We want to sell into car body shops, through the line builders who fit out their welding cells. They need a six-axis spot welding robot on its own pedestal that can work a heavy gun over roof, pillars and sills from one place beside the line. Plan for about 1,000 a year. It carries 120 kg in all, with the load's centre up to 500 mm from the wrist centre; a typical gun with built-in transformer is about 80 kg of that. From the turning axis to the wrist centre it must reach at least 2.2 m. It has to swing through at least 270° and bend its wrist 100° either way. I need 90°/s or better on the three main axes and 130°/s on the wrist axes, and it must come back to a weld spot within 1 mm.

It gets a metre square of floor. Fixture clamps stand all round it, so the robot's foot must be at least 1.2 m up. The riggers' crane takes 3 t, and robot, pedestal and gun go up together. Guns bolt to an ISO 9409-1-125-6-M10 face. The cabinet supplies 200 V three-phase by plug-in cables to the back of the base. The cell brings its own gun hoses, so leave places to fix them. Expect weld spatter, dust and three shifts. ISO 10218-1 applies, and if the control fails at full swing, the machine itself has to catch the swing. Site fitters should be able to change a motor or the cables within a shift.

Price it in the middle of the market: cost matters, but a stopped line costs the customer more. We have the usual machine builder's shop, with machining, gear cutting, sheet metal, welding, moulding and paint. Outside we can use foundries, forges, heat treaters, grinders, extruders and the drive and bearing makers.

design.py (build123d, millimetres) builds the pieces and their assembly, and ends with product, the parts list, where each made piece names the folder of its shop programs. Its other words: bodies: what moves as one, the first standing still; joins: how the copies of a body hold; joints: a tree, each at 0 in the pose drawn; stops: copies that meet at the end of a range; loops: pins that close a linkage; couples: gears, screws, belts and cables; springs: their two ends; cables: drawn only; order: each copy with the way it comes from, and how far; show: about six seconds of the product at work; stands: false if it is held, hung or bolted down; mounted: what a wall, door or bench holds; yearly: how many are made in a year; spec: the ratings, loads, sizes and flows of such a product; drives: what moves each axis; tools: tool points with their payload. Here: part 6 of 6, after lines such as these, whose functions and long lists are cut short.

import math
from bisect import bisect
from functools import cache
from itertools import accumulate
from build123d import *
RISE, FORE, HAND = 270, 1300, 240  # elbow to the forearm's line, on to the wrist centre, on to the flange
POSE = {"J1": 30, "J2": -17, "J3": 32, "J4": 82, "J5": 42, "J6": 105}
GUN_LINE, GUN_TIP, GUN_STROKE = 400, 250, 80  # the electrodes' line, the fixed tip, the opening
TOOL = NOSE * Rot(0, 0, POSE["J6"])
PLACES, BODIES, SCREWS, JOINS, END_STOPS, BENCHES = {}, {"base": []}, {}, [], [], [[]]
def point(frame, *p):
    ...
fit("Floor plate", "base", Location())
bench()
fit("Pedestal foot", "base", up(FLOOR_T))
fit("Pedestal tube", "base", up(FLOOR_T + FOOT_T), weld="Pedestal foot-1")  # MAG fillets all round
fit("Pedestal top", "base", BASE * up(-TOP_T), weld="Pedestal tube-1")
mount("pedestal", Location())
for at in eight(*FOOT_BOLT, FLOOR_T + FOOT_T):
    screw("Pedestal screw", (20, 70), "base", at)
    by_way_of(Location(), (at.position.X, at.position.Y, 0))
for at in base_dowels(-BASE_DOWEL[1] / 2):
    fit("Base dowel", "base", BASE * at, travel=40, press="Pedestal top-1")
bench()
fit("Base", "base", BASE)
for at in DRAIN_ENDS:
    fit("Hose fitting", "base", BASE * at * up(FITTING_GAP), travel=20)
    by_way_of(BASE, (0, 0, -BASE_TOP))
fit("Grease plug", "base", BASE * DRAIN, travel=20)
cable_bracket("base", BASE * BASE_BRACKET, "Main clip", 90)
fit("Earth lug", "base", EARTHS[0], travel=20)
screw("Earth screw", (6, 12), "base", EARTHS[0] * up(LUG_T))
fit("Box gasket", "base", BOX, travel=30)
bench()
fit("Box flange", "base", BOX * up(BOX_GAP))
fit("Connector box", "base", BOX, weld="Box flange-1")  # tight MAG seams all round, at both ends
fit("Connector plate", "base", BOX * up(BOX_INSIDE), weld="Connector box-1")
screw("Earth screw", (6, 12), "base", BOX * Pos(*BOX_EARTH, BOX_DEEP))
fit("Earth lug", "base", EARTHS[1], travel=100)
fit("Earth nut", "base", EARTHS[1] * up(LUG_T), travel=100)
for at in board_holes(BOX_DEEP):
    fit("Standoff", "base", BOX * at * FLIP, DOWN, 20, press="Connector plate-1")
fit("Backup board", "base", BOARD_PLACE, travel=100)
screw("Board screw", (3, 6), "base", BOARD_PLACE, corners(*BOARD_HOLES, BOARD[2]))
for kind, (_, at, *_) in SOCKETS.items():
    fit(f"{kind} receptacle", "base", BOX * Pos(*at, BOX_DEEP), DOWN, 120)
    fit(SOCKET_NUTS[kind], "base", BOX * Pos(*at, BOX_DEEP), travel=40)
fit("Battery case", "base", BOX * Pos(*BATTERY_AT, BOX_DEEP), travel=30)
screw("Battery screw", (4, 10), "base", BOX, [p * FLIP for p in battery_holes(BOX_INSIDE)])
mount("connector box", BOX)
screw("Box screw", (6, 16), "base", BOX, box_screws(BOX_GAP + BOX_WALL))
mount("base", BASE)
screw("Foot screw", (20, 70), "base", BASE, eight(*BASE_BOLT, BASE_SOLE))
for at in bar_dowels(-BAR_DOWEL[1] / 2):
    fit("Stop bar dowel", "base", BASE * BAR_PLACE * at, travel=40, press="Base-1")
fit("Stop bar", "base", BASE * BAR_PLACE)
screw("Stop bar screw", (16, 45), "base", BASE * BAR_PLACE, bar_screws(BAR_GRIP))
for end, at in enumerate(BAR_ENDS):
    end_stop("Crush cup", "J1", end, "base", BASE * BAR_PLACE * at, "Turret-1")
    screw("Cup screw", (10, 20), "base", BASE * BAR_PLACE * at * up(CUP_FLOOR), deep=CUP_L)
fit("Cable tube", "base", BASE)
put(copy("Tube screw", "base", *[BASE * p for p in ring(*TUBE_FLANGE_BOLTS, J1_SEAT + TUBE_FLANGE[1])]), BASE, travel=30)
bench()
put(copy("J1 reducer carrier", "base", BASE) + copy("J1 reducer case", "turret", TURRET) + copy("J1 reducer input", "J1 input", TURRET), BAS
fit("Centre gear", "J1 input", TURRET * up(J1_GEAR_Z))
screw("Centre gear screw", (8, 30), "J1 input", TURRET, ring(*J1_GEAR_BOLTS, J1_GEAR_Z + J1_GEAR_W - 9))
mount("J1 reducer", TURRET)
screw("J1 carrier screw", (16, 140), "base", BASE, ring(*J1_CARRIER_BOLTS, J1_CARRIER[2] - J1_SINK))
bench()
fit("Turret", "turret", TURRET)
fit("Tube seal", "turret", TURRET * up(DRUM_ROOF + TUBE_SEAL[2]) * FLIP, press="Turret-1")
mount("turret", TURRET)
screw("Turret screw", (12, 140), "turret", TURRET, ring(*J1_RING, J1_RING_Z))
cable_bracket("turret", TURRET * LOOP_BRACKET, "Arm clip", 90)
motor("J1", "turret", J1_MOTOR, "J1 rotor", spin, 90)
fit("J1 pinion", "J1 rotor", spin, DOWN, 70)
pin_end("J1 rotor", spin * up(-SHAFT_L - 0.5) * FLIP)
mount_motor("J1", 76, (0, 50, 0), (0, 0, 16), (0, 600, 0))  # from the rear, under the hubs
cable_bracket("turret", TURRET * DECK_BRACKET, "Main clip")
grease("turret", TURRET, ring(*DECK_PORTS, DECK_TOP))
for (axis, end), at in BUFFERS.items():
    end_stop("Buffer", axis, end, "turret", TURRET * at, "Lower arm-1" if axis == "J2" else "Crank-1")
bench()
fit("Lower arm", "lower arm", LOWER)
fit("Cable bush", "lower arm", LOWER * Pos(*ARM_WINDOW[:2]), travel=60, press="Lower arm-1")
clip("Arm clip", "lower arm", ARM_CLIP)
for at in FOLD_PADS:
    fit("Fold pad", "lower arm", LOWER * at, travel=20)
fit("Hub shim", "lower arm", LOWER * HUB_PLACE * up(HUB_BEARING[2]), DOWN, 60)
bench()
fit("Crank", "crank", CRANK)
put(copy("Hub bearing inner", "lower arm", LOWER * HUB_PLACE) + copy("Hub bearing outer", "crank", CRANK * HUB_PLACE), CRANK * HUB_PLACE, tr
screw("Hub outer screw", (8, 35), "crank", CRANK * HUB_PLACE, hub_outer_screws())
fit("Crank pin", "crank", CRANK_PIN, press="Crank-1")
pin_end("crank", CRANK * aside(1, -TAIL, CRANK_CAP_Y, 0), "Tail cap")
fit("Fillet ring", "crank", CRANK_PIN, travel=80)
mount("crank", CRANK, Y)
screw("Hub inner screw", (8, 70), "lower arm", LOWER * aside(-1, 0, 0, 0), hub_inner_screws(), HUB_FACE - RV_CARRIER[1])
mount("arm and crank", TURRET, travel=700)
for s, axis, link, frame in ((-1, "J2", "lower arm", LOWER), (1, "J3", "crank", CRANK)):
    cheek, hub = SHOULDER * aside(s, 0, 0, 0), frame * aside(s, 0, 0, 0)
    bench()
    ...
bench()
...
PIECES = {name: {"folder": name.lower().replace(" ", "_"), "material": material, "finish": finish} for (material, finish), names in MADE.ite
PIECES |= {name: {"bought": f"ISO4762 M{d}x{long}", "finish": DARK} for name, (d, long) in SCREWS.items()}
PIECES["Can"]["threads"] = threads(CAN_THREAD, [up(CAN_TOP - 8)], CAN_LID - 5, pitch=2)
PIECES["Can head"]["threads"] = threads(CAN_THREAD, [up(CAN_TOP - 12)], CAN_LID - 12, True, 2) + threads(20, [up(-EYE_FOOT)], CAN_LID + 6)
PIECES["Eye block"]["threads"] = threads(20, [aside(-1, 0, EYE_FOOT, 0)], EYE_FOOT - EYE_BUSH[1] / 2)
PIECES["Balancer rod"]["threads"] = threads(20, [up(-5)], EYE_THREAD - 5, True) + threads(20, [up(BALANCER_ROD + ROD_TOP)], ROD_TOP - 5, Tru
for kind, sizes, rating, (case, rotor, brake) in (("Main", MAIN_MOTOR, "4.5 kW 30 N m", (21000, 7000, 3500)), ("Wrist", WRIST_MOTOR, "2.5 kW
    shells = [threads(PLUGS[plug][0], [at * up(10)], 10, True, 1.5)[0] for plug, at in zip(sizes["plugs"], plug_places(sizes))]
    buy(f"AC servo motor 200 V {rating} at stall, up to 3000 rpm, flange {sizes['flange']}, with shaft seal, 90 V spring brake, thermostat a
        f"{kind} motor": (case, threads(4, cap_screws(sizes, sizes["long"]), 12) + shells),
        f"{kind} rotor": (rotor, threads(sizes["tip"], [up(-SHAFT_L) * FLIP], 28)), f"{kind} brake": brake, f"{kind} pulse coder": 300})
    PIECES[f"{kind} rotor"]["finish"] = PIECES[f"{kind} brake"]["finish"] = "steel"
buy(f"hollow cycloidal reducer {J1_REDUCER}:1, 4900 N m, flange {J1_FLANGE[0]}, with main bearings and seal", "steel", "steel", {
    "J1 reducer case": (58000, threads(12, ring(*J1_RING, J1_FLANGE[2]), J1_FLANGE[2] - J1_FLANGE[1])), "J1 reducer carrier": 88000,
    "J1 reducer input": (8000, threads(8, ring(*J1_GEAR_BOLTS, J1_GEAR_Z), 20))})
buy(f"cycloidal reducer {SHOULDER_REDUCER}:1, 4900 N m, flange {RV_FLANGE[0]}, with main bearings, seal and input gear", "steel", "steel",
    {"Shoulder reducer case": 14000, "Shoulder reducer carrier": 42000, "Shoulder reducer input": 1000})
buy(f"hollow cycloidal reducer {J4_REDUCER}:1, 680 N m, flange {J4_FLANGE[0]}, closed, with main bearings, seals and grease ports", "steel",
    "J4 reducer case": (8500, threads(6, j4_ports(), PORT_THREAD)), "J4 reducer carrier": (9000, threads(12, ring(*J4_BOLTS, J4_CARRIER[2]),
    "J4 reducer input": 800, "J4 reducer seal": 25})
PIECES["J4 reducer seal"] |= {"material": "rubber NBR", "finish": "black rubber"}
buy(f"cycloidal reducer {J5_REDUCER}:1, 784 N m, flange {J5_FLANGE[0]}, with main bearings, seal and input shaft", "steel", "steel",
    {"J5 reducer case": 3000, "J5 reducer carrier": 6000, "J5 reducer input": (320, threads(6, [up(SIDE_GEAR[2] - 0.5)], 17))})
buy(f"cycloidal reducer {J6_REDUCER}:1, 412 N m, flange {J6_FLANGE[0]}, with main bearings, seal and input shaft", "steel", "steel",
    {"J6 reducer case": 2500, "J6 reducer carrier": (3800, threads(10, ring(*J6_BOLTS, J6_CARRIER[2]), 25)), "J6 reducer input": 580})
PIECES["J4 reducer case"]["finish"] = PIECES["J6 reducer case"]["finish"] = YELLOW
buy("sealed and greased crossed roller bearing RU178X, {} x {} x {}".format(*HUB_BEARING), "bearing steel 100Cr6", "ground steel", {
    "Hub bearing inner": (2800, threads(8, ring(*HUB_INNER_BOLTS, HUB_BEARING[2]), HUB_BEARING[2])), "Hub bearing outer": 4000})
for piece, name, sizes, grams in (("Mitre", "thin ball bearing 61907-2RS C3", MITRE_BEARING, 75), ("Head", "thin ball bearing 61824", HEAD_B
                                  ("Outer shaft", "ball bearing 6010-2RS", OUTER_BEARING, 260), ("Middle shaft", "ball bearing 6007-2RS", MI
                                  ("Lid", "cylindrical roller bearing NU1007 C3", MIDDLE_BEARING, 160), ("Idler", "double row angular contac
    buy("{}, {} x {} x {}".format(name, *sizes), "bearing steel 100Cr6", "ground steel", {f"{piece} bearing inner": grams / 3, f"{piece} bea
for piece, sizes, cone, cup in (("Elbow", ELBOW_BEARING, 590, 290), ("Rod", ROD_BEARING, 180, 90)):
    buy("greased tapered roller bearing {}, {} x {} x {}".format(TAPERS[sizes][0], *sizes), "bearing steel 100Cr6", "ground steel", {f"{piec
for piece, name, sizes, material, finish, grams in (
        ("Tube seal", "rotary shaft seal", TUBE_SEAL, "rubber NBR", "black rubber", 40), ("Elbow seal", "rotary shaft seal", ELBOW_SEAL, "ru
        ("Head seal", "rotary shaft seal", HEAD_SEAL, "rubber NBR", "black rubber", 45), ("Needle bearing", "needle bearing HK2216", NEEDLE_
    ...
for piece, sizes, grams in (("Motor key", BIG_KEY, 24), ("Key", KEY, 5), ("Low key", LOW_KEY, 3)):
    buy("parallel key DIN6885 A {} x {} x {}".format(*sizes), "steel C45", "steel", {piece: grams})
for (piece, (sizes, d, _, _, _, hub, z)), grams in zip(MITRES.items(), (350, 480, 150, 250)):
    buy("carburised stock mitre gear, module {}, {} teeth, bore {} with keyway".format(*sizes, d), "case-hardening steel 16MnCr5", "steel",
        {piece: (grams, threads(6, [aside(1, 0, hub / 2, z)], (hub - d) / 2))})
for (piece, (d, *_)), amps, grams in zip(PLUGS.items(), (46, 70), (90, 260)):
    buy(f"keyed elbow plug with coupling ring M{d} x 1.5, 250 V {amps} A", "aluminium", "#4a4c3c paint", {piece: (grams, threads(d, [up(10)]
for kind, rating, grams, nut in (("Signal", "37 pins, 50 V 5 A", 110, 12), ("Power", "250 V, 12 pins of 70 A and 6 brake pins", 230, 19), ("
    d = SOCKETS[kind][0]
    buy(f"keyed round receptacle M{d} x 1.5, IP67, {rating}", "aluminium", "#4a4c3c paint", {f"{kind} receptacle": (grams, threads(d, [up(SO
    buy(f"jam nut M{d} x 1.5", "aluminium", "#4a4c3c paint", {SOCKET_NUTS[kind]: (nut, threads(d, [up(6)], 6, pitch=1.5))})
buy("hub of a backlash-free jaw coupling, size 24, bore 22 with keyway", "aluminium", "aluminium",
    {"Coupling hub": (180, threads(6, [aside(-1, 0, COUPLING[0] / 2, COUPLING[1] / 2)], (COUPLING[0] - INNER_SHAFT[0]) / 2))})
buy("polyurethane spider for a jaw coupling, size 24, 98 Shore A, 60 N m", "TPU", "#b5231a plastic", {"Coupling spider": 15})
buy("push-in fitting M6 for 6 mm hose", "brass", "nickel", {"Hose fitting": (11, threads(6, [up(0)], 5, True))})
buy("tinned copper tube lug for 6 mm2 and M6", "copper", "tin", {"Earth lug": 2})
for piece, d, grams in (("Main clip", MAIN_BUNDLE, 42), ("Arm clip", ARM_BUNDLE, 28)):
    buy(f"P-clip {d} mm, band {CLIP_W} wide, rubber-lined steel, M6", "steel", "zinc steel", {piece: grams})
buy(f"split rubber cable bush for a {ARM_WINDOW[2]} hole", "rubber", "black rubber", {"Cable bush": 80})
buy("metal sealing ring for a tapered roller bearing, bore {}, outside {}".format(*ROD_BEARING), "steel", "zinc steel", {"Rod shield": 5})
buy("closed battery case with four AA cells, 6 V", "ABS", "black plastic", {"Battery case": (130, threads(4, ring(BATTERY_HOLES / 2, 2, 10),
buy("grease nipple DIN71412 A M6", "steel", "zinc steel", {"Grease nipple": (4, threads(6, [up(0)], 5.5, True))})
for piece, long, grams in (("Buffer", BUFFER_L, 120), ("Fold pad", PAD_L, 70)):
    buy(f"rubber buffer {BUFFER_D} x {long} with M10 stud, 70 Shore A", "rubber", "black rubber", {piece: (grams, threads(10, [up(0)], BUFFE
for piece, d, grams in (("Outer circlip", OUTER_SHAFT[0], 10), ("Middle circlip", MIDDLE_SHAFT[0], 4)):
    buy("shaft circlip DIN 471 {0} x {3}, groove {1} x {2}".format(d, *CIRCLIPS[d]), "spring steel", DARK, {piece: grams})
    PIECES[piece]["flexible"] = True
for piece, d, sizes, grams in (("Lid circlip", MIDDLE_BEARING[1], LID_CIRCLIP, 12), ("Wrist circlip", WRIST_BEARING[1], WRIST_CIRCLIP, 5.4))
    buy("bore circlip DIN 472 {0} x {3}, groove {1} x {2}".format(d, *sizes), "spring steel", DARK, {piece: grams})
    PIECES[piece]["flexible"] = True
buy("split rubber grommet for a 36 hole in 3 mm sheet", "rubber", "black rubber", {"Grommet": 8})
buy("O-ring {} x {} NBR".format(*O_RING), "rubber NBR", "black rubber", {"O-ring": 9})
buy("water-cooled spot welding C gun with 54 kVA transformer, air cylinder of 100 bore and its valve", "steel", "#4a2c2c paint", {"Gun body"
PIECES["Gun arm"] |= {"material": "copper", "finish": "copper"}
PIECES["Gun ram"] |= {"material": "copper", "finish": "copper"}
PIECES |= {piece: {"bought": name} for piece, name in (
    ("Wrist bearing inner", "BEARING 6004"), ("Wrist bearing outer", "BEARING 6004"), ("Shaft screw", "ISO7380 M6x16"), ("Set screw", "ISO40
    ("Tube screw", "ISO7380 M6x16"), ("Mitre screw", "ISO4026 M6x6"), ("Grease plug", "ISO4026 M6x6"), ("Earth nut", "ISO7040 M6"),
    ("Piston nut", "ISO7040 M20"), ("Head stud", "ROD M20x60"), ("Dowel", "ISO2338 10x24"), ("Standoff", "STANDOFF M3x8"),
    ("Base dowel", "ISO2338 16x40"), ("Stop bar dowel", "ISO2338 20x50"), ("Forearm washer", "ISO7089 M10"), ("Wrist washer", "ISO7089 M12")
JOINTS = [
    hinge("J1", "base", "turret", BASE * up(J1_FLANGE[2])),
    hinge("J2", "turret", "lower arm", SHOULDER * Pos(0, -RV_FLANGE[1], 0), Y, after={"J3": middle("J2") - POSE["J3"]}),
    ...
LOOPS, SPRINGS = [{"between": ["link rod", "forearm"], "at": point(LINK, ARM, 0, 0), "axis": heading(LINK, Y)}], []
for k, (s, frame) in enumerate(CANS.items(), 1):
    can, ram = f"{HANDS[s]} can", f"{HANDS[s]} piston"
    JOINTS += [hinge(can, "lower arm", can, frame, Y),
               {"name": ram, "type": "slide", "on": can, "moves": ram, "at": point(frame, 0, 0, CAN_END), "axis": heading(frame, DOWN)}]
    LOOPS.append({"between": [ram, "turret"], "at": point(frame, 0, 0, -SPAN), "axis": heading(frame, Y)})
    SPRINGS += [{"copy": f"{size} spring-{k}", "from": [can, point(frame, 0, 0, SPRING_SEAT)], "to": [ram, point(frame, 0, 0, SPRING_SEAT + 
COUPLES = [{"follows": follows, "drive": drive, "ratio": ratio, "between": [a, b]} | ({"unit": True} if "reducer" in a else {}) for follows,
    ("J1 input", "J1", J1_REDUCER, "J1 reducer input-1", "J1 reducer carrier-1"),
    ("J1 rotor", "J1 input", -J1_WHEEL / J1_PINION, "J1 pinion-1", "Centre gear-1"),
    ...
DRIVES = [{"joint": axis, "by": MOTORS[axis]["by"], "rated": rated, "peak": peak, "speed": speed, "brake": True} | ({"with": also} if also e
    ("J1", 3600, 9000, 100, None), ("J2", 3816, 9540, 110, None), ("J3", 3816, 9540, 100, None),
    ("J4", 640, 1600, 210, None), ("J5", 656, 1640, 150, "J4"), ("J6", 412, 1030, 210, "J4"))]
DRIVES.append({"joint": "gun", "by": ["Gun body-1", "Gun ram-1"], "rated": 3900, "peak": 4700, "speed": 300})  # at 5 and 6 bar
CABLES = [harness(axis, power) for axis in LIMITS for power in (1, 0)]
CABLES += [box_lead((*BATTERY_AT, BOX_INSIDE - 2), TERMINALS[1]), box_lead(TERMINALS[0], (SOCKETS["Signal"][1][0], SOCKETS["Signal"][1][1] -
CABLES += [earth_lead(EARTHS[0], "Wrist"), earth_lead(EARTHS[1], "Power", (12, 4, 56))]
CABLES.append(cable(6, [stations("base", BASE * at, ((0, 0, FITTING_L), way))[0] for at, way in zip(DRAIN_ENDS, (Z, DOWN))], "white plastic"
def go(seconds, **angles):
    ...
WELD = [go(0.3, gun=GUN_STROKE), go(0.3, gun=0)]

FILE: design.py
product = {
    "name": "Six-axis spot welding robot, 120 kg, on a pedestal",
    "yearly": 1000,
    "pieces": PIECES,
    "bodies": BODIES,
    "joins": JOINS,
    "joints": JOINTS,
    "loops": LOOPS,
    "couples": COUPLES,
    "springs": SPRINGS,
    "stops": [*END_STOPS, {"joint": "gun", "at": 0, "between": ["Gun ram-1", "Gun body-1"]}, {"joint": "gun", "at": GUN_STROKE, "between": ["Gun ram-1", "Gun arm-1"]}],
    "drives": DRIVES,
    "tools": [{"on": "Tool flange-1", "at": point(TOOL, 0, 0, HAND), "payload_kg": 120}],  # in use the gun is 80 kg of these 120
    # The cabinet's cables end at the three receptacles. It holds the breakers and fuses, and a safety-rated monitor
    # that reads the pulse coders of J1 to J3; its stop chain, with this monitor and the gate of the cell's fence,
    # drops the servo contactors, and the brakes close.
    # 200 V three-phase from amplifiers 1 to 3 (22 A, 60 A peak): the power receptacle, 17 mm cables with 6 mm2 cores, and a 70 A plug as each motor's front plug.
    # 200 V three-phase from amplifiers 4 to 6 (12 A, 36 A peak): the wrist receptacle, 12 mm cables with 2.5 mm2 cores, and 46 A plugs.
    # Earth: a core and a pin of its own for each of these cables, and a lead each to the base and to the connector box.
    # 90 V, 0.4 A from the six brake outputs: a pair in the same cables.
    # 5 V, 0.3 A from the axis card to each pulse coder, with its data pair and the thermostat: the signal receptacle, a 7 mm cable to each rear plug.
    # 6 V, 1 mA while the cabinet is off, from the battery case through the backup board to the signal receptacle, and on to the pulse coders in their cables.
    # Weld current, valve signal, water and air reach the gun's five inlets through the cell's own hose pack. Its brackets take the tapped seats
    # on turret, lower arm, elbow housing and forearm; the pack is left off
    "cables": CABLES,
    "order": BENCHES[0],
    "show": [*WELD, go(1.2, J1=-15, J2=20, J3=15, J4=-60, J5=75, J6=120), *WELD, go(1.6, J1=70, J2=45, J3=40, J4=100, J5=-50, J6=-190), *WELD,
             go(1.2, J1=45, J2=-35, J3=-10, J4=30, J5=60, J6=0), go(0.8, **POSE)],
    "stands": False,
    "mounted": ["Floor plate-1"],
    # The arm's 1500 kg, with an estimated 870 kg of pedestal and floor plate and an 80 kg gun.
    "spec": {"grams": 2450000, "volts": 200, "mates": [["Tool flange-1", "PCD 125"]]},
}
